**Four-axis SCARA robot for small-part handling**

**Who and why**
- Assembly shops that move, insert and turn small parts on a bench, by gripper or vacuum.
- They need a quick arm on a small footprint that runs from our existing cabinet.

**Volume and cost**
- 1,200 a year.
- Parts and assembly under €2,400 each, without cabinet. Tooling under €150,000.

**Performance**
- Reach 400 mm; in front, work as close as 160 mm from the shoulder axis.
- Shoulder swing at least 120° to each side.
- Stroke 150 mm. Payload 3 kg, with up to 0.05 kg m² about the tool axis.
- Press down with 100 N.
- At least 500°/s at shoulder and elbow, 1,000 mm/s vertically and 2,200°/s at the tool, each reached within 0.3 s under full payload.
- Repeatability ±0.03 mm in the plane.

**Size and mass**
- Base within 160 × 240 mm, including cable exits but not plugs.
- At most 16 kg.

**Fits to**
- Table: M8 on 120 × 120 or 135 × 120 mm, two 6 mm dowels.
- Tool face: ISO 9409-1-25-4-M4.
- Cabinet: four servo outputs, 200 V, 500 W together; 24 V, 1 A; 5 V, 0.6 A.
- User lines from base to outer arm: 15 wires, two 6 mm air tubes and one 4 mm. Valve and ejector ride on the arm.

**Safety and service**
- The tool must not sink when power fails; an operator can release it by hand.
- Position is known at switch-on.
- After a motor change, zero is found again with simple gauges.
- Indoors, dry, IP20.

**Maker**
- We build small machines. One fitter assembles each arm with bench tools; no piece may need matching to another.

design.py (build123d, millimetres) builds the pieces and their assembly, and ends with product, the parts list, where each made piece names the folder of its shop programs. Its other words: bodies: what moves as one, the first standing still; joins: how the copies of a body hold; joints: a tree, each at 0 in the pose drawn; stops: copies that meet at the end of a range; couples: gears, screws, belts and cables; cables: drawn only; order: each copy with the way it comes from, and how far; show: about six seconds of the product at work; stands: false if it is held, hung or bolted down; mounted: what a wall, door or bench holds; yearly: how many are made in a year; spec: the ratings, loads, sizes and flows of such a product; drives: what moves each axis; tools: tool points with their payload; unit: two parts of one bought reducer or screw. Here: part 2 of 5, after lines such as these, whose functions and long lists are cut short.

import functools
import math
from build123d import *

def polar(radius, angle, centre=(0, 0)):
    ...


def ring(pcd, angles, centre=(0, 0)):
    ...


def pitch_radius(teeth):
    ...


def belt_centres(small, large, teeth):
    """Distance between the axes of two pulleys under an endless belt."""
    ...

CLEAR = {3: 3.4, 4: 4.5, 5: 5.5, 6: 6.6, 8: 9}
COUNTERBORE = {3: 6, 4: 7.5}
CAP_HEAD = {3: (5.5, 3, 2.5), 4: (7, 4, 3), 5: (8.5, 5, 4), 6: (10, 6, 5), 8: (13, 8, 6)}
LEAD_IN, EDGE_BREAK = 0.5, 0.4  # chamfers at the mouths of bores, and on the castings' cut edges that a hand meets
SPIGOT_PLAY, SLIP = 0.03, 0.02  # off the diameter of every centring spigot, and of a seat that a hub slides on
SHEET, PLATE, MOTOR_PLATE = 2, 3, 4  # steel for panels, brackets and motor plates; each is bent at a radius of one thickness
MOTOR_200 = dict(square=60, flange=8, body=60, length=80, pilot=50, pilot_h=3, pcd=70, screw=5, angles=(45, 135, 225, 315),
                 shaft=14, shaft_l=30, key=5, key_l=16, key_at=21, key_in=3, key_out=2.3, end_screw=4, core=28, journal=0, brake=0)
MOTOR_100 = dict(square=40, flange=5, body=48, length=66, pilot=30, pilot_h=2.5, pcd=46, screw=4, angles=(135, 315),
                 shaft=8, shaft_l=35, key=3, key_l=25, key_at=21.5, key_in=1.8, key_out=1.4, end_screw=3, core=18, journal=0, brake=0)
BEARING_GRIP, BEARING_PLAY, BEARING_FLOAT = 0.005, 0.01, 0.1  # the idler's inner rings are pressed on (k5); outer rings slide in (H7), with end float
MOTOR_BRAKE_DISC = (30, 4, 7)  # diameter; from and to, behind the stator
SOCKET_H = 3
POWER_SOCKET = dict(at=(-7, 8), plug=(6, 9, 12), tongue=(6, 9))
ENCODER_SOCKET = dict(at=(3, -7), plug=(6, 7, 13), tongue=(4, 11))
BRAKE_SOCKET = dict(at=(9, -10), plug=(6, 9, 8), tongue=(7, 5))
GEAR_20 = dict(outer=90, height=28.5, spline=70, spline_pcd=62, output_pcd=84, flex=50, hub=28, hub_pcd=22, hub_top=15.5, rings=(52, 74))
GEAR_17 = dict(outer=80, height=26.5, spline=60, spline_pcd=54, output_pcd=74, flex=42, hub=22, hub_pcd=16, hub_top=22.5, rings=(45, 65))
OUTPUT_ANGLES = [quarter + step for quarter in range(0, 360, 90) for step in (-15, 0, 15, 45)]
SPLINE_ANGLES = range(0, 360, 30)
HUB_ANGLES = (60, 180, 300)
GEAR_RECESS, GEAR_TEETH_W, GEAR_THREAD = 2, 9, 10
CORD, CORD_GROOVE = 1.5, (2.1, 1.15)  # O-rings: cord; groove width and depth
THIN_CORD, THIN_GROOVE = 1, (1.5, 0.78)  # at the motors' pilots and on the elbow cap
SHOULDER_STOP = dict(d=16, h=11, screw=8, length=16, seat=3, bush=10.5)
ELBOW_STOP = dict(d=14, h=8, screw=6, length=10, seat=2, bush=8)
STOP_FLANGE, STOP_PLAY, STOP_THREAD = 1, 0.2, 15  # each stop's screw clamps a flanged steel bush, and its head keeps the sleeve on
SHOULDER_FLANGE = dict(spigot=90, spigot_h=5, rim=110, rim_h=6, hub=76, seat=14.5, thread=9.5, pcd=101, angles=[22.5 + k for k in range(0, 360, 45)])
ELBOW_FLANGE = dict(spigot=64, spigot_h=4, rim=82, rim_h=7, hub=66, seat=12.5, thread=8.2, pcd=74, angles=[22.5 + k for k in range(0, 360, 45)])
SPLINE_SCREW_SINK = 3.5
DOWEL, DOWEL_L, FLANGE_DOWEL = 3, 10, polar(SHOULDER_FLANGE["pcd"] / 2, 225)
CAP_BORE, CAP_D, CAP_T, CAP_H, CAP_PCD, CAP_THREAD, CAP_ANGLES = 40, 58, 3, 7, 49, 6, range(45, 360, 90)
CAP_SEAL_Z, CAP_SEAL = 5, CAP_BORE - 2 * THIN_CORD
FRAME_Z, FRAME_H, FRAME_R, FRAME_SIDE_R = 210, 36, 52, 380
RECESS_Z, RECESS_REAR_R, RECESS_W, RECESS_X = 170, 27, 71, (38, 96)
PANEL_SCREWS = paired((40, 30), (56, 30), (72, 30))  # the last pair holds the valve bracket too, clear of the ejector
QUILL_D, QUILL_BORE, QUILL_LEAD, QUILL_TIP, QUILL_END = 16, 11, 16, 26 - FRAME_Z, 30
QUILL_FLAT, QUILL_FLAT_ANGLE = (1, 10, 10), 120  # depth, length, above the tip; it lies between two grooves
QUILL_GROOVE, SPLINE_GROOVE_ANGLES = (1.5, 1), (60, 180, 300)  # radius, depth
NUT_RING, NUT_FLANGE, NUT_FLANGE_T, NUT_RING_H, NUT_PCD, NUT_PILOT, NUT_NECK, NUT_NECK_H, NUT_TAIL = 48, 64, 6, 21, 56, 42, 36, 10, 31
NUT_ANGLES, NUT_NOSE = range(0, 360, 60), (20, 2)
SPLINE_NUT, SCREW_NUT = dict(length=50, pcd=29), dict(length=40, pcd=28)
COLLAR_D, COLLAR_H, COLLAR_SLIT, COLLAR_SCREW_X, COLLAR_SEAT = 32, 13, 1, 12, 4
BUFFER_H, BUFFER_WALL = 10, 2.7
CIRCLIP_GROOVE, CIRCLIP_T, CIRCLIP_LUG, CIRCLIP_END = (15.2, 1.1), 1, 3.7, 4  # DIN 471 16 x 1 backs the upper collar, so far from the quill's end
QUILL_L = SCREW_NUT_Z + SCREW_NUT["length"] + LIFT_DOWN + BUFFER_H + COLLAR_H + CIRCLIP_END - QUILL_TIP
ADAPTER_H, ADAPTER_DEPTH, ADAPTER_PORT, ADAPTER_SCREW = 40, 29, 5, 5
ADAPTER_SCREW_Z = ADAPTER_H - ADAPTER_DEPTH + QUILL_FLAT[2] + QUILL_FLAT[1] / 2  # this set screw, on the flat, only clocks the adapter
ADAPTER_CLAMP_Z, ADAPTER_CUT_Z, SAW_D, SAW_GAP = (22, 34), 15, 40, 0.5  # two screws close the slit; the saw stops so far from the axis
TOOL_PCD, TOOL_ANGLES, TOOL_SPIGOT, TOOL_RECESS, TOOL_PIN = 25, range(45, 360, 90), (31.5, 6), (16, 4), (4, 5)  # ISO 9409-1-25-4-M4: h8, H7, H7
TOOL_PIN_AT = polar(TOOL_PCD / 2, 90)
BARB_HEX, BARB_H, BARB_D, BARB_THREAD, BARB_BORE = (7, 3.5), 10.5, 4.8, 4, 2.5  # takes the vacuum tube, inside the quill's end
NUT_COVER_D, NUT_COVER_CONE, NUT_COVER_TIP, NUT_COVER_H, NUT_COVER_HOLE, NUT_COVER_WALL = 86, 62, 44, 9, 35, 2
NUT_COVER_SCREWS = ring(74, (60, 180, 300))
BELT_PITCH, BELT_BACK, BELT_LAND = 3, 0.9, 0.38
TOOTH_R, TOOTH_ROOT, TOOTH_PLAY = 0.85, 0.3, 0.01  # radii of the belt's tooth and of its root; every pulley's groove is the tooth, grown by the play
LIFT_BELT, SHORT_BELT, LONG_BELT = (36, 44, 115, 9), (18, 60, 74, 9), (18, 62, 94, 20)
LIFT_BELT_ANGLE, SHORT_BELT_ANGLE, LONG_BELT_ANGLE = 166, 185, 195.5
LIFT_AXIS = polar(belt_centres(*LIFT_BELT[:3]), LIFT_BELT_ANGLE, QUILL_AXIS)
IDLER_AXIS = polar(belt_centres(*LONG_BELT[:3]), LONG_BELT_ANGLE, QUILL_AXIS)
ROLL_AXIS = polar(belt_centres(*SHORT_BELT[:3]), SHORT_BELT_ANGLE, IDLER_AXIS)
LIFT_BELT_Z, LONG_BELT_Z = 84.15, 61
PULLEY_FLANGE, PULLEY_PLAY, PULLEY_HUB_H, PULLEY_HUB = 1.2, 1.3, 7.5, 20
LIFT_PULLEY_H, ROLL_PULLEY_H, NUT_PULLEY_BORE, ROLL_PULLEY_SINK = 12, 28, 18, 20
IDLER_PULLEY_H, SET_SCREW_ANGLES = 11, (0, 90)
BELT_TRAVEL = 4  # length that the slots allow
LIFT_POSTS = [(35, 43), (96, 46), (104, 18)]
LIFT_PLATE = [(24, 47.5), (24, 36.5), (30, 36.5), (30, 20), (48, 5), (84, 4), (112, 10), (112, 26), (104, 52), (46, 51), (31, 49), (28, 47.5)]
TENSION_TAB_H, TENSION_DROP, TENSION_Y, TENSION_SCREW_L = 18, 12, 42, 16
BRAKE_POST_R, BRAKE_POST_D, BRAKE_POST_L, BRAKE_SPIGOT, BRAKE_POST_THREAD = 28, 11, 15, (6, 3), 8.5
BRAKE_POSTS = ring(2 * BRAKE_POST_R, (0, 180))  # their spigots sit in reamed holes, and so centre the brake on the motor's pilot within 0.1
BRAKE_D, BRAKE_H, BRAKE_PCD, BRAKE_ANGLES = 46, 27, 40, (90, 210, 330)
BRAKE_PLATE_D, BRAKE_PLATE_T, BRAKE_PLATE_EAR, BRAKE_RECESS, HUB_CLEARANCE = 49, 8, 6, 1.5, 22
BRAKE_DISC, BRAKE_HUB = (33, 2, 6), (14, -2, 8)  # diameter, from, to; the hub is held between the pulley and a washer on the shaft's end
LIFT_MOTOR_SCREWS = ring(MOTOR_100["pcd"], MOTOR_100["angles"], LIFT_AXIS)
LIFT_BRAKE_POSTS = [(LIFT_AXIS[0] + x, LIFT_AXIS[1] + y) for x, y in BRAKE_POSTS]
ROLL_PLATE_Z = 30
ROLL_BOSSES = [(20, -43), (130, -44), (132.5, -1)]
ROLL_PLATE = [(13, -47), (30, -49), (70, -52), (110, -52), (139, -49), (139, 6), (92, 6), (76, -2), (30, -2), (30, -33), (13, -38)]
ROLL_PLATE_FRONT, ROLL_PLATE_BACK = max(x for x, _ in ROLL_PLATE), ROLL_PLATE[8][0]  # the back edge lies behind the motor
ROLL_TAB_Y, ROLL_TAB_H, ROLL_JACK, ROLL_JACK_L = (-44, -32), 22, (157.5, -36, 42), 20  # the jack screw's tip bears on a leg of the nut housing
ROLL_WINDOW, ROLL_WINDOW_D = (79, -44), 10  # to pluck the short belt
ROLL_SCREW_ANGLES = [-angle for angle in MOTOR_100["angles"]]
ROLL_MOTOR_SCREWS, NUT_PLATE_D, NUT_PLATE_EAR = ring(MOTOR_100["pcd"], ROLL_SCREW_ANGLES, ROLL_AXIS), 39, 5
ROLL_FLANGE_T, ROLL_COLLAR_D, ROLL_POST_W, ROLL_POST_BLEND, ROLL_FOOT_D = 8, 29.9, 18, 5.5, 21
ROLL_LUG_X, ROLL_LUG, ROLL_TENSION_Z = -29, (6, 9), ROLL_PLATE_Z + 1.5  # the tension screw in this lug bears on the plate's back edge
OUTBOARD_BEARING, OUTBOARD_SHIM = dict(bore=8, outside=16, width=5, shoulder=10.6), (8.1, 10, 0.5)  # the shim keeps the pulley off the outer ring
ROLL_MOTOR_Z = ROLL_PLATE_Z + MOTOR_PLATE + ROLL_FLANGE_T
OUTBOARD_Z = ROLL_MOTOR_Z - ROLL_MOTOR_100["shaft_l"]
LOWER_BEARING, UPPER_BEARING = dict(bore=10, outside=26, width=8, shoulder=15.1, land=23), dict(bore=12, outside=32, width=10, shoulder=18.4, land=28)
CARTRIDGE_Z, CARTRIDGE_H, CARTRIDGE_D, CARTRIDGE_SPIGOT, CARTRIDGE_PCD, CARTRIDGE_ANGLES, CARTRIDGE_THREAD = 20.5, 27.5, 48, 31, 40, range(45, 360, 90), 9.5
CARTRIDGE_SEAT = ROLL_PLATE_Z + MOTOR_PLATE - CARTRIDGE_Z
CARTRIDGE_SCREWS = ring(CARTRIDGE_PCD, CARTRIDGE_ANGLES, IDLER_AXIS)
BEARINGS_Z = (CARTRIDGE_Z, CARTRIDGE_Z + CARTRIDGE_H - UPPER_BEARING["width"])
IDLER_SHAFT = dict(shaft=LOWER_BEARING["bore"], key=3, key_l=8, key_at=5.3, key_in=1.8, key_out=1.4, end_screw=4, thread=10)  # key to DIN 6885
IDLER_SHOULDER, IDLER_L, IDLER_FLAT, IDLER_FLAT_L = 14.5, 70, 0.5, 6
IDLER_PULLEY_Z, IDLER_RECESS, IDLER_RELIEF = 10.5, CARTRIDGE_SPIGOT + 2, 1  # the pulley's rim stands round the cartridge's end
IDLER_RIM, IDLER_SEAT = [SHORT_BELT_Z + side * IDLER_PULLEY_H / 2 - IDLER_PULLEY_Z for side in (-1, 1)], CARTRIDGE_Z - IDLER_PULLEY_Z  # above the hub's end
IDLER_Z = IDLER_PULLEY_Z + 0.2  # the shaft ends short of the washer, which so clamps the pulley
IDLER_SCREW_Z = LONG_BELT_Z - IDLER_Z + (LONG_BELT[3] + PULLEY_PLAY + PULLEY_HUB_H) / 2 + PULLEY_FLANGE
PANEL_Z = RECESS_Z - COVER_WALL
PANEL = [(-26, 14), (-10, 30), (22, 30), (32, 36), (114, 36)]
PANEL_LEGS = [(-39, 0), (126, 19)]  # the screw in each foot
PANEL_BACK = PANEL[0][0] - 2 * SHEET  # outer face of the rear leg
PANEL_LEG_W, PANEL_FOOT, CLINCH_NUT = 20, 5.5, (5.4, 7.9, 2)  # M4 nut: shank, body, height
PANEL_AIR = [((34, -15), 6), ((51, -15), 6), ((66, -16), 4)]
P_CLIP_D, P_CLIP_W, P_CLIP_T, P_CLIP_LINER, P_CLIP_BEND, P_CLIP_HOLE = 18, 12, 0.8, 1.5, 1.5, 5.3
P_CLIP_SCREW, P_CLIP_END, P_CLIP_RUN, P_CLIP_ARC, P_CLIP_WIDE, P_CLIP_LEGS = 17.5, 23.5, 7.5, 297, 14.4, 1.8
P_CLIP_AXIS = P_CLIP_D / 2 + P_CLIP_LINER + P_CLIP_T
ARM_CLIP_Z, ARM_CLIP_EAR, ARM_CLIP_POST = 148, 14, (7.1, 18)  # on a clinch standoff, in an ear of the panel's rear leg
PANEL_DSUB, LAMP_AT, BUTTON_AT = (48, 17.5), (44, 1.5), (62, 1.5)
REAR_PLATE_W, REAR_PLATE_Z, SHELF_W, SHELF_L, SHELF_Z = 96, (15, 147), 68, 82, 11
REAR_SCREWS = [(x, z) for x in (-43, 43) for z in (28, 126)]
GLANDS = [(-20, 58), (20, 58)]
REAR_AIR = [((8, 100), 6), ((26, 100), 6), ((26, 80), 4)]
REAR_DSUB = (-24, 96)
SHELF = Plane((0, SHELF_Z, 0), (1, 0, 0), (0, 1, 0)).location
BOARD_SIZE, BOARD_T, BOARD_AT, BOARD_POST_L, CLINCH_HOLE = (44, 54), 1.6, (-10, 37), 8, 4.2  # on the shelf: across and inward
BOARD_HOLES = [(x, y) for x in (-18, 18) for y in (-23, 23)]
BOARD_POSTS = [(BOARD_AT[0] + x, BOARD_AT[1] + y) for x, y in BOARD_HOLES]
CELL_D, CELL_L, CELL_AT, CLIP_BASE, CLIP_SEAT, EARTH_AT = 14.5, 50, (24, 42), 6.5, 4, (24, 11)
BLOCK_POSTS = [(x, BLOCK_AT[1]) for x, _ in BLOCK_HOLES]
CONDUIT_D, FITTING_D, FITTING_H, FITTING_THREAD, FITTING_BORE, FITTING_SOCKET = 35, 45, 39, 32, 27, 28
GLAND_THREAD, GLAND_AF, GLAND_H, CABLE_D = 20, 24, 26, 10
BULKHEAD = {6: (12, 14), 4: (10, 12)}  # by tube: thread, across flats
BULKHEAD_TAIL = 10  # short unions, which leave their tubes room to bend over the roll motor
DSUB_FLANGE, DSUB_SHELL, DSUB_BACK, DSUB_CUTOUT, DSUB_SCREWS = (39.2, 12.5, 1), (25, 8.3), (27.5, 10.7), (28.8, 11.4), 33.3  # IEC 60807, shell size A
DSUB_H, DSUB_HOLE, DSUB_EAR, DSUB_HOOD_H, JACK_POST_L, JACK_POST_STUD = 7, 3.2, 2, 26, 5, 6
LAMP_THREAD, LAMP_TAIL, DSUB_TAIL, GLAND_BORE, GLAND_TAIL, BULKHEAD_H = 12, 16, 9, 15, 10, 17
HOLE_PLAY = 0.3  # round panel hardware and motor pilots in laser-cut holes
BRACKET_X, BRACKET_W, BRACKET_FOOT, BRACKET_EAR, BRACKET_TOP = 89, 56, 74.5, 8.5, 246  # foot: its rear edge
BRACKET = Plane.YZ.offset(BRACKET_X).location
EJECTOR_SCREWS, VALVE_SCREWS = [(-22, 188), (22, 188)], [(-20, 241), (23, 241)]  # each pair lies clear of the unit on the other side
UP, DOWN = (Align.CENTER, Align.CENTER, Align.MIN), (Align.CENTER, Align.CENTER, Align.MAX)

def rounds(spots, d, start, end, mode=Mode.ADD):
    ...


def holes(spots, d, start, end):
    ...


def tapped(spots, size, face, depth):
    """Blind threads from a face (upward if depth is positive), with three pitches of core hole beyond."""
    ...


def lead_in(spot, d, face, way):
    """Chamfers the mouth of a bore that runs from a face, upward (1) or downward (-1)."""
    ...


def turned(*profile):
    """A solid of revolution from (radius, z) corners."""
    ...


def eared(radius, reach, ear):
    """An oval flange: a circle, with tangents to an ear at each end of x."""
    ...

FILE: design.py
def nut_cover_body(wall=0):
    """The dish as a solid, or with wall the room inside it. Each bend has a radius of half the wall inside, and one wall more outside."""
    floor, brim, inset = wall - NUT_COVER_H, wall - NUT_COVER_WALL, 0.35 * wall
    tip, root = (NUT_COVER_TIP / 2 - inset, floor), (NUT_COVER_CONE / 2 - inset, brim)
    with BuildPart() as body:
        with BuildSketch(Plane.XZ) as section:
            Polygon((0, floor), tip, root, (NUT_COVER_D / 2, brim), (NUT_COVER_D / 2, wall), (0, wall), align=None)
            for corner, radius in ((tip, 1.5 * NUT_COVER_WALL - wall), (root, NUT_COVER_WALL / 2 + wall)):
                fillet(section.vertices().sort_by_distance(corner)[0], radius)
        revolve(axis=Axis.Z)
    return body.part


def make_nut_cover():
    with BuildPart() as cover:
        add(nut_cover_body())
        add(nut_cover_body(NUT_COVER_WALL), mode=Mode.SUBTRACT)
        holes([(0, 0)], NUT_COVER_HOLE, -NUT_COVER_H, 0)
        holes(NUT_COVER_SCREWS, CLEAR[3], -NUT_COVER_WALL, 0)
    return cover.part


# Shoulder and elbow: turned pieces

def flange_outside(flange):
    spigot, rim, hub, c = (flange["spigot"] - SPIGOT_PLAY) / 2, flange["rim"] / 2, flange["hub"] / 2, LEAD_IN
    low, high, top = flange["spigot_h"], flange["spigot_h"] + flange["rim_h"], flange["seat"] + GEAR_RECESS
    return [(spigot - c, 0), (spigot, c), (spigot, low), (rim - c, low), (rim, low + c), (rim, high - c), (rim - c, high), (hub, high), (hub, top - c), (hub - c, top)]


def flange_inside(flange, gear, motor):
    recess, pilot, c, top = gear["spline"] / 2, motor["pilot"] / 2, LEAD_IN, flange["seat"] + GEAR_RECESS
    width, depth = THIN_GROOVE  # the motor's face presses an O-ring into this step
    return [(recess + c, top), (recess, top - c), (recess, flange["seat"]), (pilot, flange["seat"]), (pilot, depth + 0.2), (pilot + 0.2, depth), (pilot + width, depth), (pilot + width, 0)]


def motor_flange(flange, gear, motor, rim_hole, dowel=None):
    with BuildPart() as part:
        add(turned(*flange_outside(flange), *flange_inside(flange, gear, motor)))
        holes(ring(flange["pcd"], flange["angles"]), rim_hole, 0, flange["seat"])
        holes(ring(gear["spline_pcd"], SPLINE_ANGLES), CLEAR[3], 0, flange["seat"])
        holes(ring(gear["spline_pcd"], SPLINE_ANGLES), COUNTERBORE[3], 0, SPLINE_SCREW_SINK)
        tapped(ring(motor["pcd"], motor["angles"]), motor["screw"], 0, flange["thread"])
        if dowel:
            holes([dowel], DOWEL + SPIGOT_PLAY, 0, flange["seat"])
    return part.part


def make_shoulder_flange():
    return motor_flange(SHOULDER_FLANGE, GEAR_20, MOTOR_200, CLEAR[4], FLANGE_DOWEL)


def make_elbow_flange():
    return motor_flange(ELBOW_FLANGE, GEAR_17, MOTOR_100, 4)


def wave_washer(gear, motor):
    with BuildPart() as washer:
        Cylinder(gear["hub"] / 2, PLATE, align=UP)
        holes([(0, 0)], CLEAR[motor["end_screw"]], 0, PLATE)
        holes(ring(gear["hub_pcd"], HUB_ANGLES), CLEAR[3], 0, PLATE)
    return washer.part


def make_shoulder_washer():
    return wave_washer(GEAR_20, MOTOR_200)


def make_elbow_washer():
    return wave_washer(GEAR_17, MOTOR_100)


def cap_outside():
    rim, spigot, c = CAP_D / 2, (CAP_BORE - SPIGOT_PLAY) / 2, LEAD_IN
    return [(rim - c, 0), (rim, c), (rim, CAP_T), (spigot, CAP_T), (spigot, CAP_H - c), (spigot - c, CAP_H)]


def make_elbow_cap():
    with BuildPart() as cap:
        add(turned((0, 0), *cap_outside(), (0, CAP_H)))
        holes([(0, 0)], CAP_D, CAP_SEAL_Z - THIN_GROOVE[0] / 2, CAP_SEAL_Z + THIN_GROOVE[0] / 2)
        rounds([(0, 0)], CAP_BORE - 2 * THIN_GROOVE[1], CAP_T, CAP_H - 1)
        holes(ring(CAP_PCD, CAP_ANGLES), CLEAR[3], 0, CAP_T)
    return cap.part


def stop_profile(stop):
    outer, well, bore, lean = stop["d"] / 2, (CAP_HEAD[stop["screw"]][0] + STOP_PLAY) / 2, (stop["bush"] + STOP_PLAY) / 2, 0.1
    top, seat = stop["h"] - STOP_FLANGE, stop["seat"] - STOP_FLANGE
    return [(bore, 0), (outer, 0), (outer - lean, top - LEAD_IN), (outer - LEAD_IN, top), (well + lean, top), (well, seat), (bore + lean / 2, seat)]


def bush_outside(stop):
    flange, barrel = stop["d"] / 2 - 1, stop["bush"] / 2
    return [(flange, 0), (flange, STOP_FLANGE), (barrel, STOP_FLANGE), (barrel, stop["seat"])]


def stop_bush(stop):
    bore = (stop["screw"] + STOP_PLAY) / 2
    return turned((bore, 0), *bush_outside(stop), (bore, stop["seat"]))


def make_shoulder_bush():
    return stop_bush(SHOULDER_STOP)


def make_elbow_bush():
    return stop_bush(ELBOW_STOP)


def make_shoulder_stop():
    return turned(*stop_profile(SHOULDER_STOP))


def make_elbow_stop():
    return turned(*stop_profile(ELBOW_STOP))


# Quill end

def sleeve_outside(d, height):
    return [(d / 2 - LEAD_IN, 0), (d / 2, LEAD_IN), (d / 2, height - LEAD_IN), (d / 2 - LEAD_IN, height)]


def sleeve_inside(d, height):
    return [(d / 2 + LEAD_IN, height), (d / 2, height - LEAD_IN), (d / 2, LEAD_IN), (d / 2 + LEAD_IN, 0)]


def clamp_screw(z):
    """The seat of a screw across the slit of a collar."""
    return Location((COLLAR_SCREW_X, COLLAR_SEAT, z), (-90, 0, 0))


def clamp_holes(*heights):
    with Locations(*map(clamp_screw, heights)):
        holes([(0, 0)], COUNTERBORE[4], 0, COLLAR_D)
        holes([(0, 0)], CLEAR[4], -COLLAR_SEAT, 0)
        holes([(0, 0)], 4, -COLLAR_D, 0)


def make_stop_collar():
    with BuildPart() as collar:
        add(turned(*sleeve_outside(COLLAR_D, COLLAR_H), *sleeve_inside(QUILL_D, COLLAR_H)))
        Box(COLLAR_D, COLLAR_SLIT, COLLAR_H, align=(Align.MIN, Align.CENTER, Align.MIN), mode=Mode.SUBTRACT)
        clamp_holes(COLLAR_H / 2)
    return collar.part


def buffer_profile():
    outer, bore, lean, top = COLLAR_D / 2 - 0.3, QUILL_D / 2 - 0.15, 0.15, BUFFER_H - BUFFER_WALL  # the bore grips the quill
    hollow = [(bore + BUFFER_WALL, 0), (bore + BUFFER_WALL + lean, top), (outer - BUFFER_WALL - lean, top), (outer - BUFFER_WALL, 0)]
    return [(outer, 0), (outer - lean, BUFFER_H - 1), (outer - 1, BUFFER_H), (bore - lean, BUFFER_H), (bore, 0), *hollow]


def make_buffer():
    return turned(*buffer_profile())


def radial(angle, radius, z):
    """A place on a round piece's side, with z pointing out of it."""
    return Rot(0, 0, angle) * Pos(radius, 0, z) * Rot(0, 90, 0)


def adapter_outside():
    spigot, height = (TOOL_SPIGOT[0] - SLIP) / 2, TOOL_SPIGOT[1]
    return [(spigot - 0.3, 0), (spigot, 0.3), (spigot, height), (COLLAR_D / 2, height), *sleeve_outside(COLLAR_D, ADAPTER_H)[2:]]


def adapter_inside():
    """The seat takes the 16 h7 quill end; the air port is tapped M5 through."""
    bore, floor, recess, depth = (QUILL_D + SLIP) / 2, ADAPTER_H - ADAPTER_DEPTH, TOOL_RECESS[0] / 2, TOOL_RECESS[1]
    return [(bore + LEAD_IN, ADAPTER_H), (bore, ADAPTER_H - LEAD_IN), (bore, floor), (ADAPTER_PORT / 2, floor),
            (ADAPTER_PORT / 2, depth), (recess, depth), (recess, LEAD_IN), (recess + LEAD_IN, 0)]


def slit_end():
    """Where the saw's centre stops (x, z), with the slit run out into the cross cut at the bore."""
    x = SAW_D / 2 + SAW_GAP
    return x, ADAPTER_CUT_Z + round(math.sqrt((SAW_D / 2) ** 2 - (x - QUILL_D / 2) ** 2))


def make_tool_adapter():
    with BuildPart() as adapter:
        add(turned(*adapter_outside(), *adapter_inside()))
        tapped(ring(TOOL_PCD, TOOL_ANGLES), 4, 0, 8)
        holes([TOOL_PIN_AT], TOOL_PIN[0], 0, TOOL_PIN[1])
        with Locations((SAW_GAP, 0, ADAPTER_CUT_Z)):
            Box(COLLAR_D, COLLAR_D, COLLAR_SLIT, align=(Align.MIN, Align.CENTER, Align.CENTER), mode=Mode.SUBTRACT)
        with BuildSketch(Plane.XZ):
            with Locations(slit_end()):
                Circle(SAW_D / 2)
                Rectangle(SAW_D, ADAPTER_H, align=(Align.CENTER, Align.MIN))
        extrude(amount=COLLAR_SLIT / 2, both=True, mode=Mode.SUBTRACT)
        clamp_holes(*ADAPTER_CLAMP_Z)
        with Locations(radial(90, 0, ADAPTER_SCREW_Z)):
            holes([(0, 0)], ADAPTER_SCREW, 0, COLLAR_D)
    return adapter.part


# Belt drives

def tip_radius(teeth):
    return round(pitch_radius(teeth) - BELT_LAND, 2)


def tooth_form(play=0):
    """Seven points (across, depth) on the three arcs of a belt's tooth, or with play of a pulley's groove."""
    radius, root = TOOTH_R + play, TOOTH_ROOT
    half = [(radius + root, 0), polar(root, 225, (radius + root, root)), (radius, root)]
    return [*[(-across, depth) for across, depth in half], (0, root + radius), *half[::-1]]


def toothed(teeth):
    """The outline through the points of each tooth, as a face."""
    edges = [Edge.make_three_point_arc(*points[k:k + 3]) for points in teeth for k in (0, 2, 4)]
    lands = [Edge.make_line(points[-1], following[0]) for points, following in zip(teeth, teeth[1:] + teeth[:1])]
    return Face(Wire(edges + lands))


def grooves(teeth):
    """The points of each groove of a pulley; one groove lies on x."""
    tip = tip_radius(teeth)
    return [[polar(tip - depth, 360 * k / teeth + math.degrees(across / (tip - depth))) for across, depth in tooth_form(TOOTH_PLAY)] for k in range(teeth)]


def pulley_bar(teeth, start, end):
    extrude(Pos(0, 0, start) * toothed(grooves(teeth)), end - start, dir=(0, 0, 1))


def nut_pulley_inside(height):
    """A recess centres the pulley on the nut's nose."""
    nose, bore = NUT_NOSE[0] / 2, NUT_PULLEY_BORE / 2
    return [(bore, height), (bore, NUT_NOSE[1] + 0.5), (nose, NUT_NOSE[1] + 0.5), (nose, LEAD_IN), (nose + LEAD_IN, 0)]


def nut_pulley(teeth, height, nut, sink):
    with BuildPart() as pulley:
        pulley_bar(teeth, 0, height)
        add(turned((0, 0), (0, height), *nut_pulley_inside(height)), mode=Mode.SUBTRACT)
        holes(ring(nut["pcd"], NUT_ANGLES), CLEAR[4], 0, height)
        if sink:
            holes(ring(nut["pcd"], NUT_ANGLES), COUNTERBORE[4], height - sink, height)
    return pulley.part


def make_lift_pulley():
    return nut_pulley(LIFT_BELT[1], LIFT_PULLEY_H, SCREW_NUT, 0)


def make_roll_pulley():
    return nut_pulley(LONG_BELT[1], ROLL_PULLEY_H, SPLINE_NUT, ROLL_PULLEY_SINK)


def make_idler_pulley():
    """Its hub bears on the lower bearing's inner ring."""
    bore, (low, high), floor = IDLER_SHAFT["shaft"], IDLER_RIM, IDLER_SEAT - IDLER_RELIEF
    with BuildPart() as pulley:
        pulley_bar(SHORT_BELT[1], low, high)
        rounds([(0, 0)], PULLEY_HUB, 0, low)
        holes([(0, 0)], IDLER_RECESS, floor, high)
        lead_in((0, 0), IDLER_RECESS, high, -1)
        rounds([(0, 0)], IDLER_SHOULDER, floor, IDLER_SEAT)
        holes([(0, 0)], bore, 0, IDLER_SEAT)
        lead_in((0, 0), bore, IDLER_SEAT, -1)
        keyway(IDLER_SHAFT, 0, IDLER_SEAT)
    return pulley.part


def roll_flange_plan():
    half, corner, tail = MOTOR_100["square"] / 2, 2.5, ROLL_LUG_X - ROLL_LUG[0] / 2
    side = [(half, half - corner), (half - corner, half), (-half, half), (tail, ROLL_LUG[1] / 2)]
    with BuildSketch() as plan:
        Polygon(*side, *[(x, -y) for x, y in side[::-1]], align=None)
    return plan.sketch


def roll_lug_plan():
    with BuildSketch() as plan:
        with Locations((ROLL_LUG_X, 0)):
            Rectangle(*ROLL_LUG)
    return plan.sketch


def roll_foot_plan():
    """The foot round the bearing, and toward the idler the post, which is all that the pulley's bore leaves standing."""
    with BuildSketch() as plan:
        Rectangle(ROLL_COLLAR_D, ROLL_POST_W, SHORT_BELT_ANGLE - 180, align=(Align.MIN, Align.CENTER))
        Circle(ROLL_FOOT_D / 2)
        fillet([v for v in plan.vertices() if 0 < v.X < ROLL_FOOT_D / 2], ROLL_POST_BLEND)
        Circle(ROLL_COLLAR_D / 2, mode=Mode.INTERSECT)
    return plan.sketch


def make_roll_bracket():
    """From the motor's face. The pilot's recess and the bearing's seat are bored in one set-up."""
    collar, end = -ROLL_FLANGE_T - 2 * MOTOR_PLATE, OUTBOARD_Z - ROLL_MOTOR_Z
    foot, seat = end + OUTBOARD_BEARING["width"], OUTBOARD_BEARING["outside"] + BEARING_PLAY
    with BuildPart() as bracket:
        extrude(roll_flange_plan(), -ROLL_FLANGE_T)
        extrude(roll_lug_plan(), collar)
        rounds([(0, 0)], ROLL_COLLAR_D, collar, 0)
        extrude(roll_foot_plan(), end)
        holes([(0, 0)], HUB_CLEARANCE, foot, 0)
        holes([(0, 0)], MOTOR_100["pilot"], -MOTOR_100["pilot_h"] - 0.5, 0)
        lead_in((0, 0), MOTOR_100["pilot"], 0, -1)
        holes([(0, 0)], seat, end, foot)
        lead_in((0, 0), seat, foot, -1)
        holes(ring(MOTOR_100["pcd"], ROLL_SCREW_ANGLES), CLEAR[4], -ROLL_FLANGE_T, 0)
        with Locations(radial(0, ROLL_LUG_X, ROLL_TENSION_Z - ROLL_MOTOR_Z)):
            holes([(0, 0)], 4, -ROLL_LUG[0] / 2, ROLL_LUG[0] / 2)
    return bracket.part


def idler_profile():
    """From below: pulley seat, lower journal, collar, upper journal, pulley seat. No ring is pressed further than its own width."""
    seat, collar, c = (IDLER_SHAFT["shaft"] - SLIP) / 2, IDLER_SHOULDER / 2, 0.3
    lower, upper = ((bearing["bore"] + BEARING_GRIP) / 2 for bearing in (LOWER_BEARING, UPPER_BEARING))
    (low, high), top = (z - IDLER_Z for z in BEARINGS_Z), pulley_foot(LONG_BELT, LONG_BELT_Z) - IDLER_Z
    return [(seat - c, 0), (seat, c), (seat, low), (lower, low), (lower, low + LOWER_BEARING["width"]), (collar, low + LOWER_BEARING["width"]),
            (collar, high), (upper, high), (upper, top - c), (upper - c, top), (seat, top), (seat, IDLER_L - c), (seat - c, IDLER_L)]


def make_idler_shaft():
    with BuildPart() as shaft:
        add(turned((0, 0), *idler_profile(), (0, IDLER_L)))
        key_seat(IDLER_SHAFT)
        tapped([(0, 0)], IDLER_SHAFT["end_screw"], 0, IDLER_SHAFT["thread"])
        with Locations(*[radial(angle, IDLER_SHAFT["shaft"] / 2 - IDLER_FLAT, IDLER_SCREW_Z) for angle in SET_SCREW_ANGLES]):
            Box(IDLER_FLAT_L, IDLER_SHAFT["shaft"], 2, align=UP, mode=Mode.SUBTRACT)
    return shaft.part

def cartridge_outside():
    spigot, body, c = CARTRIDGE_SPIGOT / 2, CARTRIDGE_D / 2, LEAD_IN
    return [(spigot - c, 0), (spigot, c), (spigot, CARTRIDGE_SEAT), (body, CARTRIDGE_SEAT), (body, CARTRIDGE_H - c), (body - c, CARTRIDGE_H)]


def cartridge_inside():
    """From above; each land touches only its bearing's outer ring."""
    (upper, upper_land), (lower, lower_land) = (((bearing["outside"] + BEARING_PLAY) / 2, bearing["land"] / 2) for bearing in (UPPER_BEARING, LOWER_BEARING))
    high, low, c = CARTRIDGE_H - UPPER_BEARING["width"], LOWER_BEARING["width"] + BEARING_FLOAT, LEAD_IN
    return [(upper + c, CARTRIDGE_H), (upper, CARTRIDGE_H - c), (upper, high), (upper_land, high), (upper_land, high - 1), (lower_land, high - 1),
            (lower_land, low), (lower, low), (lower, c), (lower + c, 0)]


def make_idler_cartridge():
    with BuildPart() as cartridge:
        add(turned(*cartridge_outside(), *cartridge_inside()))
        tapped(ring(CARTRIDGE_PCD, CARTRIDGE_ANGLES), 4, CARTRIDGE_SEAT, CARTRIDGE_THREAD)
    return cartridge.part


def brake_post_outside():
    (d, length), body, c = BRAKE_SPIGOT, BRAKE_POST_D / 2, 0.3
    spigot, top = (d - SLIP) / 2, BRAKE_POST_L + length
    return [(spigot - c, -length), (spigot, c - length), (spigot, 0), (body, 0), (body, BRAKE_POST_L), (spigot, BRAKE_POST_L), (spigot, top - c), (spigot - c, top)]


def make_brake_post():
    outside = brake_post_outside()
    low, high = outside[0][1], outside[-1][1]
    with BuildPart() as post:
        add(turned((0, low), *outside, (0, high)))
        tapped([(0, 0)], 4, low, BRAKE_POST_THREAD)
        tapped([(0, 0)], 4, high, -BRAKE_POST_THREAD)
    return post.part


def brake_plate_plan():
    return eared(BRAKE_PLATE_D / 2, BRAKE_POST_R, BRAKE_PLATE_EAR)


def make_brake_plate():
    top = BRAKE_PLATE_T + BRAKE_RECESS
    with BuildPart() as plate:
        extrude(brake_plate_plan(), top)
        holes([(0, 0)], BRAKE_D, BRAKE_PLATE_T, top)  # centres the brake
        holes([(0, 0)], HUB_CLEARANCE, 0, top)
        holes(BRAKE_POSTS, BRAKE_SPIGOT[0], 0, top)
        holes(ring(BRAKE_PCD, BRAKE_ANGLES), 3, 0, top)
    return plate.part


# Plates

def slots(spots, width):
    with Locations(*spots):
        SlotCenterToCenter(BELT_TRAVEL, width, mode=Mode.SUBTRACT)


def circles(spots, d):
    with Locations(*spots):
        Circle(d / 2, mode=Mode.SUBTRACT)


def bent_strip(path, thickness, y0, y1):
    """Sheet from y0 to y1 along corners (x, z) of its middle line, bent at an inner radius of one thickness."""
    with BuildPart() as strip:
        with BuildSketch(Plane.XZ.offset(-y0)):
            with BuildLine():
                FilletPolyline(*path, radius=1.5 * thickness)
            trace(line_width=thickness)
        extrude(amount=y1 - y0, dir=(0, 1, 0))
    return strip.part


def lift_plate_flat():
    with BuildSketch() as flat:
        Polygon(*LIFT_PLATE, align=None)
        fillet([v for v in flat.vertices() if v.X > LIFT_PLATE[0][0]], 2.5)
        circles([LIFT_AXIS], MOTOR_100["pilot"] - 0.8)  # bored after bending
        slots(LIFT_POSTS, CLEAR[5])
    return flat.sketch


def make_lift_plate():
    (x, high), (_, low) = LIFT_PLATE[:2]
    with BuildPart() as plate:
        extrude(lift_plate_flat(), MOTOR_PLATE)
        add(bent_strip([(x + 1, MOTOR_PLATE / 2), (x - 1.5 * MOTOR_PLATE, MOTOR_PLATE / 2), (x - 1.5 * MOTOR_PLATE, -TENSION_TAB_H)], MOTOR_PLATE, low, high))
        holes(LIFT_MOTOR_SCREWS, 4, 0, MOTOR_PLATE)
        holes([LIFT_AXIS], MOTOR_100["pilot"], 0, MOTOR_PLATE)
        holes(LIFT_BRAKE_POSTS, BRAKE_SPIGOT[0], 0, MOTOR_PLATE)
        with Locations(radial(180, -x, -TENSION_DROP) * Pos(0, -TENSION_Y, 0)):
            holes([(0, 0)], 4, 0, 2 * MOTOR_PLATE)
    return plate.part


def roll_plate_flat():
    with BuildSketch() as flat:
        Polygon(*ROLL_PLATE, align=None)
        fillet(flat.vertices(), 3)
        slots([ROLL_AXIS], MOTOR_100["pilot"] + HOLE_PLAY)
        slots(ROLL_BOSSES + ROLL_MOTOR_SCREWS, CLEAR[4])
        circles([IDLER_AXIS], CARTRIDGE_SPIGOT + HOLE_PLAY)
        circles(CARTRIDGE_SCREWS, CLEAR[4])
        circles([ROLL_WINDOW], ROLL_WINDOW_D)
    return flat.sketch


def make_roll_plate():
    upright = ROLL_PLATE_FRONT + 1.5 * MOTOR_PLATE
    with BuildPart() as plate:
        extrude(roll_plate_flat(), MOTOR_PLATE)
        add(bent_strip([(ROLL_PLATE_FRONT - 1, MOTOR_PLATE / 2), (upright, MOTOR_PLATE / 2), (upright, ROLL_TAB_H)], MOTOR_PLATE, *ROLL_TAB_Y))
        with Locations(Pos(0, ROLL_JACK[1], 0) * radial(0, upright, ROLL_JACK[2] - ROLL_PLATE_Z)):
            holes([(0, 0)], 4, -MOTOR_PLATE, MOTOR_PLATE)
    return plate.part


def nut_plate_flat():
    with BuildSketch() as flat:
        add(eared(NUT_PLATE_D / 2, MOTOR_100["pcd"] / 2, NUT_PLATE_EAR))
        circles([(0, 0)], MOTOR_100["pilot"] + HOLE_PLAY)
    return flat.sketch


def make_nut_plate():
    with BuildPart() as plate:  # takes the roll motor's screws under their slots
        extrude(nut_plate_flat(), MOTOR_PLATE)
        holes(ring(MOTOR_100["pcd"], (0, 180)), 4, 0, MOTOR_PLATE)
    return plate.part


def dsub_screws(spot, angle):
    return ring(DSUB_SCREWS, (angle, angle + 180), spot)


def service_holes(air, dsub, angle):
    for spot, tube in air:
        circles([spot], BULKHEAD[tube][0] + HOLE_PLAY)
    with Locations(dsub):
        RectangleRounded(*DSUB_CUTOUT, 1.5, rotation=angle, mode=Mode.SUBTRACT)
        SlotCenterToCenter(DSUB_SCREWS, DSUB_HOLE, rotation=angle, mode=Mode.SUBTRACT)


def panel_flat():
    with BuildSketch() as flat:
        Polygon(*[(x, -y) for x, y in PANEL], *PANEL[::-1], align=None)
        fillet(flat.vertices(), 3)
        circles([(0, 0)], FITTING_THREAD + HOLE_PLAY)
        circles([LAMP_AT, BUTTON_AT], LAMP_THREAD + HOLE_PLAY)
        service_holes(PANEL_AIR, PANEL_DSUB, 0)
    return flat.sketch


def clip_ear():
    """About the standoff's axis."""
    with BuildSketch() as ear:
        Circle(ARM_CLIP_EAR / 2)
        Rectangle(P_CLIP_SCREW, ARM_CLIP_EAR, align=(Align.MAX, Align.CENTER))
    return ear.sketch


def make_top_panel():
    top, foot = PANEL_Z - SHEET / 2, FRAME_H + SHEET / 2
    with BuildPart() as panel:
        extrude(Pos(0, 0, PANEL_Z - SHEET) * panel_flat(), SHEET)
        for (edge, _), (x, y), way in zip((PANEL[0], PANEL[-1]), PANEL_LEGS, (-1, 1)):
            leg = edge + way * 1.5 * SHEET
            add(bent_strip([(edge - way, top), (leg, top), (leg, foot), (x + way * PANEL_FOOT, foot)], SHEET, y - PANEL_LEG_W / 2, y + PANEL_LEG_W / 2))
        with BuildSketch(Plane.YZ.offset(PANEL_BACK)):  # the ear for the harness clip
            with Locations((P_CLIP_SCREW, ARM_CLIP_Z)):
                add(clip_ear())
                Circle(ARM_CLIP_POST[0] / 2, mode=Mode.SUBTRACT)
        extrude(amount=SHEET)
        holes(PANEL_LEGS, CLEAR[4], FRAME_H, FRAME_H + SHEET)
        holes(PANEL_SCREWS, CLINCH_NUT[0], PANEL_Z - SHEET, PANEL_Z)
    return panel.part


def rear_plate_flat():
    with BuildSketch() as flat:
        with Locations((0, sum(REAR_PLATE_Z) / 2)):
            RectangleRounded(REAR_PLATE_W, REAR_PLATE_Z[1] - REAR_PLATE_Z[0], 3)
        circles(REAR_SCREWS, CLEAR[4])
        circles(GLANDS, GLAND_THREAD + HOLE_PLAY)
        service_holes(REAR_AIR, REAR_DSUB, 90)
    return flat.sketch


def make_rear_plate():
    with BuildPart() as plate:
        extrude(rear_plate_flat(), SHEET)
        shelf = bent_strip([(REAR_PLATE_Z[0] + 1, SHEET / 2), (SHELF_Z + SHEET / 2, SHEET / 2), (SHELF_Z + SHEET / 2, -SHELF_L)], SHEET, -SHELF_W / 2, SHELF_W / 2)
        add(shelf, rotation=(0, 0, 90))
        with Locations(SHELF):
            holes([*BOARD_POSTS, *BLOCK_POSTS, CELL_AT], CLINCH_HOLE, 0, SHEET)
            holes([EARTH_AT], 4, 0, SHEET)
    return plate.part


def bracket_foot():
    front, (x, y) = BRACKET_X - PLATE, PANEL_SCREWS[-1]
    with BuildSketch() as flat:
        with Locations((BRACKET_FOOT, 0)):
            RectangleRounded(front - BRACKET_FOOT, 2 * y + BRACKET_EAR, 2, align=(Align.MIN, Align.CENTER))
        for side in (-1, 1):
            SlotCenterPoint((BRACKET_FOOT, side * y), (x, side * y), BRACKET_EAR)
    return flat.sketch


def make_valve_bracket():
    with BuildPart() as bracket:
        extrude(Pos(0, 0, RECESS_Z) * bracket_foot(), PLATE)
        foot, upright = RECESS_Z + PLATE / 2, BRACKET_X + PLATE / 2
        add(bent_strip([(BRACKET_X - PLATE - 1, foot), (upright, foot), (upright, BRACKET_TOP)], PLATE, -BRACKET_W / 2, BRACKET_W / 2))
        holes(PANEL_SCREWS[-2:], CLEAR[4], RECESS_Z, RECESS_Z + PLATE)
        with Locations(BRACKET):
            holes(EJECTOR_SCREWS + VALVE_SCREWS, 3, 0, PLATE)
    return bracket.part


def make_battery_board():
    with BuildPart() as board:
        with BuildSketch():
            Rectangle(*BOARD_SIZE)
            circles(BOARD_HOLES, 3.2)
        extrude(amount=BOARD_T)
    return board.part


# Bought: drives

def hexagon(across, start, end, mode=Mode.ADD):
    with BuildSketch(Plane.XY.offset(min(start, end))) as section:
        RegularPolygon(across / 2, 6, major_radius=False, rotation=30)
    extrude(section.sketch, abs(end - start), mode=mode)


def keyway(motor, start, end):
    with Locations((0, 0, start)):
        Box(motor["shaft"] / 2 + motor["key_out"], motor["key"], end - start, align=(Align.MIN, Align.CENTER, Align.MIN), mode=Mode.SUBTRACT)


def motor_section(motor, z, relieved):
    with BuildSketch(Plane.XY.offset(z)) as section:
        Rectangle(motor["square"], motor["square"])
        chamfer(section.vertices(), motor["square"] / 16)
        if relieved:  # the corners give way to the screws
            with PolarLocations(motor["pcd"] / 2 + 5, 4, 45):
                SlotCenterToCenter(10, CAP_HEAD[motor["screw"]][0] + 1.5, mode=Mode.SUBTRACT)
    return section.sketch


def socket_place(motor, socket):
    """The face of a motor's socket, with z pointing out of it."""
    seam = motor["body"] + (motor["brake"] if socket is ENCODER_SOCKET else 0)
    return Pos(-motor["square"] / 2 - SOCKET_H, socket["at"][0], socket["at"][1] - seam) * Rot(0, -90, 0)


def tongue(sizes, grip=0):
    y, x = ((size + grip) / 2 for size in sizes)
    with BuildSketch() as section:
        Polygon((x, -y), (x, y), (-x, y), (-x, 1.5 - y), (1.5 - x, -y), align=None)  # one corner is cut, as a key against a wrong turn
    return section.sketch


def motor_socket(motor, socket):
    _, width, length = socket["plug"]
    with Locations(socket_place(motor, socket)):
        Box(length, width, SOCKET_H, align=DOWN)
    extrude(socket_place(motor, socket) * tongue(socket["tongue"]), -SOCKET_H, mode=Mode.SUBTRACT)


def make_motor_plug(socket):
    with BuildPart() as plug:
        Box(*socket["plug"][::-1], align=UP)
        chamfer(plug.edges().group_by(Axis.Z)[-1].filter_by(Axis.X), 1)
        extrude(tongue(socket["tongue"], 0.04), -SOCKET_H)
    return plug.part


def make_motor_stator(motor):
    with BuildPart() as stator:
        extrude(motor_section(motor, 0, False), -motor["flange"])
        extrude(motor_section(motor, -motor["flange"], True), motor["flange"] - motor["body"])
        rounds([(0, 0)], motor["pilot"] - SPIGOT_PLAY, 0, motor["pilot_h"])
        holes(ring(motor["pcd"], motor["angles"]), CLEAR[motor["screw"]], -motor["flange"], 0)
        holes([(0, 0)], motor["shaft"] + 0.06, -motor["body"], motor["pilot_h"])
        holes([(0, 0)], motor["core"] + 1, 7.9 - motor["body"], -9.9)
        motor_socket(motor, POWER_SOCKET)
    return stator.part


def make_motor_brake(motor):
    disc, near, far = MOTOR_BRAKE_DISC
    with BuildPart() as brake:
        extrude(motor_section(motor, -motor["body"], True), -motor["brake"])
        holes([(0, 0)], motor["shaft"] + 1, -motor["body"] - motor["brake"], -motor["body"])
        holes([(0, 0)], disc + 1, -motor["body"] - far - 0.2, -motor["body"] - near + 0.2)
        motor_socket(motor, BRAKE_SOCKET)
    return brake.part


def make_motor_encoder(motor):
    seam = motor["body"] + motor["brake"]
    with BuildPart() as encoder:
        extrude(motor_section(motor, -seam, True), motor["body"] - motor["length"])
        holes([(0, 0)], motor["core"] + 12, 2 - motor["length"] - motor["brake"], -seam)
        motor_socket(motor, ENCODER_SOCKET)
    return encoder.part


def make_motor_rotor(motor):
    shaft, end, seam = motor["shaft"], motor["shaft_l"], motor["body"] + motor["brake"]
    with BuildPart() as rotor:
        rounds([(0, 0)], shaft, -seam - 8, end - motor["journal"])
        if motor["journal"]:
            rounds([(0, 0)], shaft - SLIP, end - motor["journal"], end)
        chamfer(rotor.edges().group_by(Axis.Z)[-1], LEAD_IN)
        rounds([(0, 0)], motor["core"], 8 - motor["body"], -10)
        if motor["brake"]:
            disc, near, far = MOTOR_BRAKE_DISC
            rounds([(0, 0)], disc, -motor["body"] - far, -motor["body"] - near)
        rounds([(0, 0)], motor["core"] + 8, -seam - 8, -seam - 7)  # code disc
        key_seat(motor)
        holes([(0, 0)], motor["end_screw"], end - GEAR_THREAD, end)
    return rotor.part


def key_place(motor):
    return radial(0, motor["shaft"] / 2 - motor["key_in"], motor["key_at"])


def key_seat(motor):
    with BuildSketch(Plane(key_place(motor)), mode=Mode.PRIVATE) as seat:
        SlotOverall(motor["key_l"], motor["key"] - 0.02)  # P9
    extrude(seat.sketch, motor["key"], mode=Mode.SUBTRACT)


def make_key(motor):
    with BuildPart() as key:
        with BuildSketch():
            SlotOverall(motor["key_l"], motor["key"])
        extrude(amount=motor["key"])
    return key.part


def raceway(gear, play):
    radius, z = gear["spline"] / 2 + play, gear["height"] / 2 + 2
    return [(radius, z - 3), (radius + 3, z), (radius, z + 3)]


def cord_groove(bore, face, way):
    with Locations((0, 0, face + way * CORD_GROOVE[1] / 2)):
        add(turned(*[((bore + CORD + u * CORD_GROOVE[0]) / 2, v * CORD_GROOVE[1] / 2) for u, v in ((-1, -1), (1, -1), (1, 1), (-1, 1))]), mode=Mode.SUBTRACT)


def make_circular_spline(gear):
    teeth, outer, top = gear["flex"] / 2 + 0.2, (gear["spline"] - SPIGOT_PLAY) / 2, gear["height"] - 5
    with BuildPart() as spline:
        add(turned((teeth, 0), (outer - 0.3, 0), (outer, 0.3), *raceway(gear, -SPIGOT_PLAY / 2), (outer, top), (teeth + 2, top), (teeth + 2, GEAR_TEETH_W), (teeth, GEAR_TEETH_W)))
        holes(ring(gear["spline_pcd"], SPLINE_ANGLES), 3, 0, GEAR_THREAD)
        cord_groove(gear["rings"][0], 0, 1)
    return spline.part


def make_flexspline(gear):
    flex, race, outer, top = gear["flex"] / 2, gear["spline"] / 2 + 0.05, (gear["outer"] - SPIGOT_PLAY) / 2, gear["height"]
    with BuildPart() as hat:
        add(turned((flex - 0.4, 1), (flex + 0.1, 1), (flex + 0.1, top - 3), (race, top - 3), *raceway(gear, 0.05)[::-1], (race, GEAR_TEETH_W - 1), (outer, GEAR_TEETH_W - 1),
                   (outer, top - LEAD_IN), (outer - LEAD_IN, top), (race - 4, top), (race - 4, top - 2.5), (flex - 0.4, top - 2.5)))
        holes(ring(gear["output_pcd"], OUTPUT_ANGLES), 3, top - GEAR_THREAD - 1, top)
        cord_groove(gear["rings"][1], top, -1)
    return hat.part


def make_wave_generator(gear, motor):
    bore, hub, rim = motor["shaft"] / 2 + 0.01, gear["hub"] / 2, gear["flex"] / 2 - 0.45
    with BuildPart() as generator:
        add(turned((bore, 1.5), (rim, 1.5), (rim, GEAR_TEETH_W), (rim - 6, GEAR_TEETH_W), (rim - 6, 5), (hub, 5), (hub, gear["hub_top"]), (bore, gear["hub_top"])))
        keyway(motor, 0, gear["hub_top"])
        holes(ring(gear["hub_pcd"], HUB_ANGLES), 3, gear["hub_top"] - GEAR_THREAD, gear["hub_top"])
    return generator.part


def make_o_ring(bore, cord=CORD):
    with BuildPart() as seal:
        Torus((bore + cord) / 2, cord / 2)
    return seal.part


def make_quill():
    radius, depth = QUILL_GROOVE
    centre, start = QUILL_D / 2 + radius - depth, QUILL_END + COLLAR_H + 4
    with BuildPart() as turn:
        with BuildLine():
            helix = Helix(QUILL_LEAD, QUILL_LEAD, centre)
        with BuildSketch(Plane(helix @ 0, z_dir=helix % 0)):
            Circle(radius)
        sweep(is_frenet=True)
    with BuildPart() as quill:
        Cylinder(QUILL_D / 2, QUILL_L, align=UP)
        chamfer(quill.edges().filter_by(GeomType.CIRCLE), LEAD_IN)
        holes([(0, 0)], QUILL_BORE, 0, QUILL_L)
        for z in range(start, QUILL_L, QUILL_LEAD):  # the groove runs out at the top
            add(Pos(0, 0, z) * Rot(0, 0, 30) * turn.part, mode=Mode.SUBTRACT)
        holes(ring(2 * centre + depth / 2, SPLINE_GROOVE_ANGLES), 2 * radius, 0, QUILL_L)  # these run out at both ends
        (root, width), seat = CIRCLIP_GROOVE, QUILL_L - CIRCLIP_END
        add(turned((root / 2, seat + CIRCLIP_T - width), (QUILL_D, seat + CIRCLIP_T - width), (QUILL_D, seat + CIRCLIP_T), (root / 2, seat + CIRCLIP_T)), mode=Mode.SUBTRACT)
        with Locations(Rot(0, 0, QUILL_FLAT_ANGLE) * Pos(QUILL_D / 2 - QUILL_FLAT[0], 0, QUILL_FLAT[2])):
            Box(QUILL_D, QUILL_D, QUILL_FLAT[1], align=(Align.MIN, Align.CENTER, Align.MIN), mode=Mode.SUBTRACT)
    return quill.part


def make_circlip():
    inner, back, lug, gap, eye = CIRCLIP_GROOVE[0] / 2, 2.2, 3.4, 3.3, 1.7
    with BuildPart() as circlip:
        with BuildSketch():
            with Locations((0, 0.2 * back)):
                Circle(inner + 0.8 * back)
            Rectangle(gap + 2 * lug, 2 * inner, align=(Align.CENTER, Align.MAX))
            Circle(inner + CIRCLIP_LUG, mode=Mode.INTERSECT)
            Circle(inner, mode=Mode.SUBTRACT)
            Rectangle(gap, 2 * inner, align=(Align.CENTER, Align.MAX), mode=Mode.SUBTRACT)
            circles(ring(2 * (inner + CIRCLIP_LUG - eye), (250, 290)), eye)
        extrude(amount=CIRCLIP_T)
    return circlip.part


def nut_races(play):
    return [(NUT_NECK / 2 + play + out, -NUT_NECK_H - row - along) for row in (5, NUT_RING_H - 5) for out, along in ((0, -2), (2, 0), (0, 2))]


def make_nut_ring():
    """The flanged outer ring of either nut; z = 0 is the nut's pulley face."""
    race, pilot, flange, body, face = NUT_NECK / 2 + 0.05, (NUT_PILOT - SPIGOT_PLAY) / 2, NUT_FLANGE / 2, (NUT_RING - SPIGOT_PLAY) / 2, -NUT_NECK_H
    with BuildPart() as outer:
        add(turned((race, face + 2), *nut_races(0.05), (race, face - NUT_RING_H), (body, face - NUT_RING_H), (body, face - NUT_FLANGE_T),
                   (flange, face - NUT_FLANGE_T), (flange, face), (pilot, face), (pilot, face + 2)))
        holes(ring(NUT_PCD, NUT_ANGLES), CLEAR[4], face - NUT_FLANGE_T, face)
    return outer.part


def make_quill_nut(nut, splined):
    bore, nose, low = QUILL_D / 2 + 0.04, (NUT_NOSE[0] - SPIGOT_PLAY) / 2, -NUT_NECK_H - NUT_RING_H
    radius, depth = QUILL_GROOVE
    with BuildPart() as body:
        add(turned((bore, -nut["length"]), (NUT_TAIL / 2, -nut["length"]), (NUT_TAIL / 2, low), (NUT_NECK / 2, low), *nut_races(0)[::-1], (NUT_NECK / 2, 0), (nose, 0), (nose, NUT_NOSE[1] - 0.3), (nose - 0.3, NUT_NOSE[1]), (bore, NUT_NOSE[1])))
        if splined:  # the rows of balls that run in the straight grooves
            rounds(ring(QUILL_D + 2 * radius - 1.5 * depth, SPLINE_GROOVE_ANGLES), 2 * radius - 0.1, 5 - nut["length"], -5)
        holes(ring(nut["pcd"], NUT_ANGLES), 4, -GEAR_THREAD, 0)
    return body.part


def pulley_foot(belt, belt_z):
    return belt_z - (belt[3] + PULLEY_PLAY) / 2 - PULLEY_FLANGE


def pulley_screw_z(belt):
    return belt[3] + PULLEY_PLAY + 2 * PULLEY_FLANGE + PULLEY_HUB_H / 2


def pulley_screw_angles(keyed):
    return SET_SCREW_ANGLES[:1] if keyed else SET_SCREW_ANGLES


def make_small_pulley(belt, bore, keyed):
    rim, face = 2 * tip_radius(belt[0]) + 4.4, PULLEY_FLANGE + belt[3] + PULLEY_PLAY
    top = face + PULLEY_FLANGE + PULLEY_HUB_H
    with BuildPart() as pulley:
        rounds([(0, 0)], rim, 0, PULLEY_FLANGE)
        pulley_bar(belt[0], PULLEY_FLANGE, face)
        rounds([(0, 0)], rim, face, face + PULLEY_FLANGE)
        rounds([(0, 0)], PULLEY_HUB, face, top)
        holes([(0, 0)], bore + SLIP, 0, top)
        if keyed:
            keyway(MOTOR_100, 0, top)
        with Locations(*[radial(angle, 0, pulley_screw_z(belt)) for angle in pulley_screw_angles(keyed)]):
            holes([(0, 0)], 4, 0, PULLEY_HUB)
    return pulley.part


def belt_layout(belt):
    """Pitch radii, centre distance, and the angle at which the upper run leaves both pulleys."""
    r1, r2, centres = pitch_radius(belt[0]), pitch_radius(belt[1]), belt_centres(*belt[:3])
    return r1, r2, centres, math.pi / 2 + math.asin((r2 - r1) / centres)


def belt_tooth(belt, along):
    """The points of the tooth that lies so far along the loop, clockwise from the small pulley's top."""
    r1, r2, centres, leave = belt_layout(belt)
    run, along = centres * math.sin(leave), along % (belt[2] * BELT_PITCH)
    form = [(across, BELT_LAND + depth) for across, depth in tooth_form()]
    straight = lambda x, radius, angle, slide: [polar(slide + across, math.degrees(angle) - 90, polar(radius - depth, math.degrees(angle), (x, 0))) for across, depth in form]
    wrapped = lambda x, radius, angle: [polar(radius - depth, math.degrees(angle - across / (radius - depth)), (x, 0)) for across, depth in form]
    if along < run:
        return straight(0, r1, leave, along)
    if along < run + 2 * leave * r2:
        return wrapped(centres, r2, leave - (along - run) / r2)
    if along < 2 * run + 2 * leave * r2:
        return straight(centres, r2, -leave, along - run - 2 * leave * r2)
    return wrapped(0, r1, -leave - (along - 2 * run - 2 * leave * r2) / r1)


def mesh_angles(belt, heading, shift=0):
    """How far the small and the large pulley are turned, so that their grooves take the belt's teeth."""
    r1, r2, centres, leave = belt_layout(belt)
    return heading + math.degrees(leave - shift / r1), heading + math.degrees(leave + (centres * math.sin(leave) - shift) / r2)


def make_belt(belt, shift=0):
    r1, r2, centres, leave = belt_layout(belt)
    teeth = [belt_tooth(belt, shift + k * BELT_PITCH) for k in range(belt[2])]
    ends = [polar(r + BELT_BACK, side * math.degrees(leave), (x, 0)) for x, r, side in ((0, r1, -1), (centres, r2, -1), (centres, r2, 1), (0, r1, 1))]
    with BuildPart() as loop:
        with BuildSketch():
            with BuildLine():
                Line(ends[0], ends[1])
                ThreePointArc(ends[1], (centres + r2 + BELT_BACK, 0), ends[2])
                Line(ends[2], ends[3])
                ThreePointArc(ends[3], (-r1 - BELT_BACK, 0), ends[0])
            make_face()
            add(toothed([points[::-1] for points in teeth[::-1]]), mode=Mode.SUBTRACT)
        extrude(amount=belt[3] / 2, both=True)
    return loop.part


def make_brake_body():
    with BuildPart() as body:  # flange, room for the disc, armature and coil
        Cylinder((BRAKE_D - SPIGOT_PLAY) / 2, BRAKE_H, align=UP)
        chamfer(body.edges().group_by(Axis.Z)[-1], LEAD_IN)
        holes([(0, 0)], BRAKE_D + 1, BRAKE_DISC[1], BRAKE_DISC[2] + 0.4)
        rounds(ring(BRAKE_PCD, BRAKE_ANGLES), 5, 0, BRAKE_DISC[2] + 1)
        holes([(0, 0)], BRAKE_HUB[0] + 1, 0, BRAKE_H)
        holes(ring(BRAKE_PCD, BRAKE_ANGLES), CLEAR[3], 0, BRAKE_H)
    return body.part


def make_brake_disc():
    with BuildPart() as disc:
        rounds([(0, 0)], BRAKE_DISC[0], BRAKE_DISC[1] + 0.2, BRAKE_DISC[2] + 0.2)
        rounds([(0, 0)], *BRAKE_HUB)
        holes([(0, 0)], MOTOR_100["shaft"] + SLIP, *BRAKE_HUB[1:])
        keyway(MOTOR_100, *BRAKE_HUB[1:])
    return disc.part


def make_bearing_ring(bearing, outer):
    inner, across = (bearing["shoulder"] + 0.1, bearing["outside"]) if outer else (bearing["bore"], bearing["shoulder"])
    with BuildPart() as race:
        Cylinder(across / 2, bearing["width"], align=UP)
        holes([(0, 0)], inner, 0, bearing["width"])
        chamfer(race.edges().filter_by(GeomType.CIRCLE).group_by(SortBy.RADIUS)[-1 if outer else 0], 0.3)
    return race.part


# Bought: conduit, glands and panel hardware. Each sits with z = 0 on its panel's outer face

def make_conduit_fitting():
    thread, body, bore, socket = FITTING_THREAD / 2, FITTING_D / 2, FITTING_BORE / 2, CONDUIT_D / 2 + 0.1
    with BuildPart() as fitting:
        add(turned((bore, -GLAND_TAIL), (thread - 1, -GLAND_TAIL), (thread, 1 - GLAND_TAIL), (thread, 0), (body - 0.5, 0), (body - 0.5, 2), (body - 3, 2), (body - 3, 11), (body - 0.5, 13),
                   (body - 0.5, FITTING_H - 10), (body - 1.5, FITTING_H - 10), (body - 1.5, FITTING_H - 8), (body, FITTING_H - 8), (body, FITTING_H - 1.5), (body - 1.5, FITTING_H),
                   (socket, FITTING_H), (socket, FITTING_H - FITTING_SOCKET), (bore, FITTING_H - FITTING_SOCKET)))
        with BuildSketch(Plane.XY.offset(2)):
            RegularPolygon(body - 2, 8, major_radius=False)
            Circle(bore, mode=Mode.SUBTRACT)
        extrude(amount=8)
        with Locations(*[radial(angle, body - 2, FITTING_H / 2 + 2) for angle in (0, 180)]):  # windows of the locking clip
            Box(8, 14, 4, align=UP, mode=Mode.SUBTRACT)
            Box(4, 9, 1.3, align=UP)
    return fitting.part


def make_gland():
    thread, dome, bore = GLAND_THREAD / 2, GLAND_AF / 2 - 0.5, CABLE_D / 2 + 0.05
    with BuildPart() as gland:
        add(turned((GLAND_BORE / 2, -GLAND_TAIL), (thread, -GLAND_TAIL), (thread, 0), (dome - 1, 0), (dome - 1, 8), (dome, 8), (dome, GLAND_H - 8), (dome - 1, GLAND_H - 4),
                   (bore + 3, GLAND_H - 1), (bore + 1, GLAND_H), (bore, GLAND_H), (bore, 0), (GLAND_BORE / 2, 0)))
        hexagon(GLAND_AF, 0, 5.5)
        hexagon(GLAND_AF, 8, GLAND_H - 10)
        holes([(0, 0)], 2 * bore, 0, GLAND_H)
    return gland.part


def make_lock_nut(thread, across, height):
    with BuildPart() as nut:
        hexagon(across, 0, height)
        holes([(0, 0)], thread, 0, height)
    return nut.part


def make_bulkhead(tube):
    thread, across = BULKHEAD[tube]
    with BuildPart() as fitting:
        hexagon(across, 0, 8)
        rounds([(0, 0)], thread, 3 - BULKHEAD_TAIL, BULKHEAD_H - 4)
        rounds([(0, 0)], tube + 2, -BULKHEAD_TAIL, BULKHEAD_H)
        rounds([(0, 0)], thread - 1, BULKHEAD_H - 1.5, BULKHEAD_H)  # release collar
        holes([(0, 0)], tube + 0.1, -BULKHEAD_TAIL, BULKHEAD_H)
    return fitting.part


def make_barb():
    stem = BARB_D / 2 - 0.4
    with BuildPart() as barb:
        add(turned((0, -BARB_THREAD), (ADAPTER_PORT / 2, -BARB_THREAD), (ADAPTER_PORT / 2, 0), (stem, 0), (stem, BARB_H - 3), (BARB_D / 2, BARB_H - 3), (stem - 0.2, BARB_H), (0, BARB_H)))
        hexagon(BARB_HEX[0], 0, BARB_HEX[1])
        holes([(0, 0)], BARB_BORE, -BARB_THREAD, BARB_H)
    return barb.part


def make_harness_clip():
    """The steel band. The harness runs along y, and the screw stands at +x."""
    loop, bend, upper = P_CLIP_AXIS - P_CLIP_T / 2, P_CLIP_BEND + P_CLIP_T / 2, P_CLIP_LEGS - P_CLIP_T / 2
    fall = math.degrees(math.asin((P_CLIP_AXIS - upper - bend) / (loop + bend)))
    knee = polar(loop + bend, fall)[0]
    with BuildPart() as band:
        with BuildLine(Plane.XZ) as path:
            Line((P_CLIP_END, P_CLIP_T / 2), (0, P_CLIP_T / 2))
            CenterArc((0, P_CLIP_AXIS), loop, -90, -270 - fall)
            CenterArc((knee, upper + bend), bend, 180 - fall, 90 + fall)
            Line((knee, upper), (P_CLIP_END, upper))
        with BuildSketch(Plane(origin=(P_CLIP_END, 0, P_CLIP_T / 2), x_dir=(0, 1, 0), z_dir=(-1, 0, 0))):
            Rectangle(P_CLIP_W, P_CLIP_T)
        sweep(path=path.line)
        holes([(P_CLIP_SCREW, 0)], P_CLIP_HOLE, 0, P_CLIP_LEGS)
        fillet(band.edges().filter_by(Axis.Z).group_by(Axis.X)[-1], 0.4 * P_CLIP_W)
    return band.part
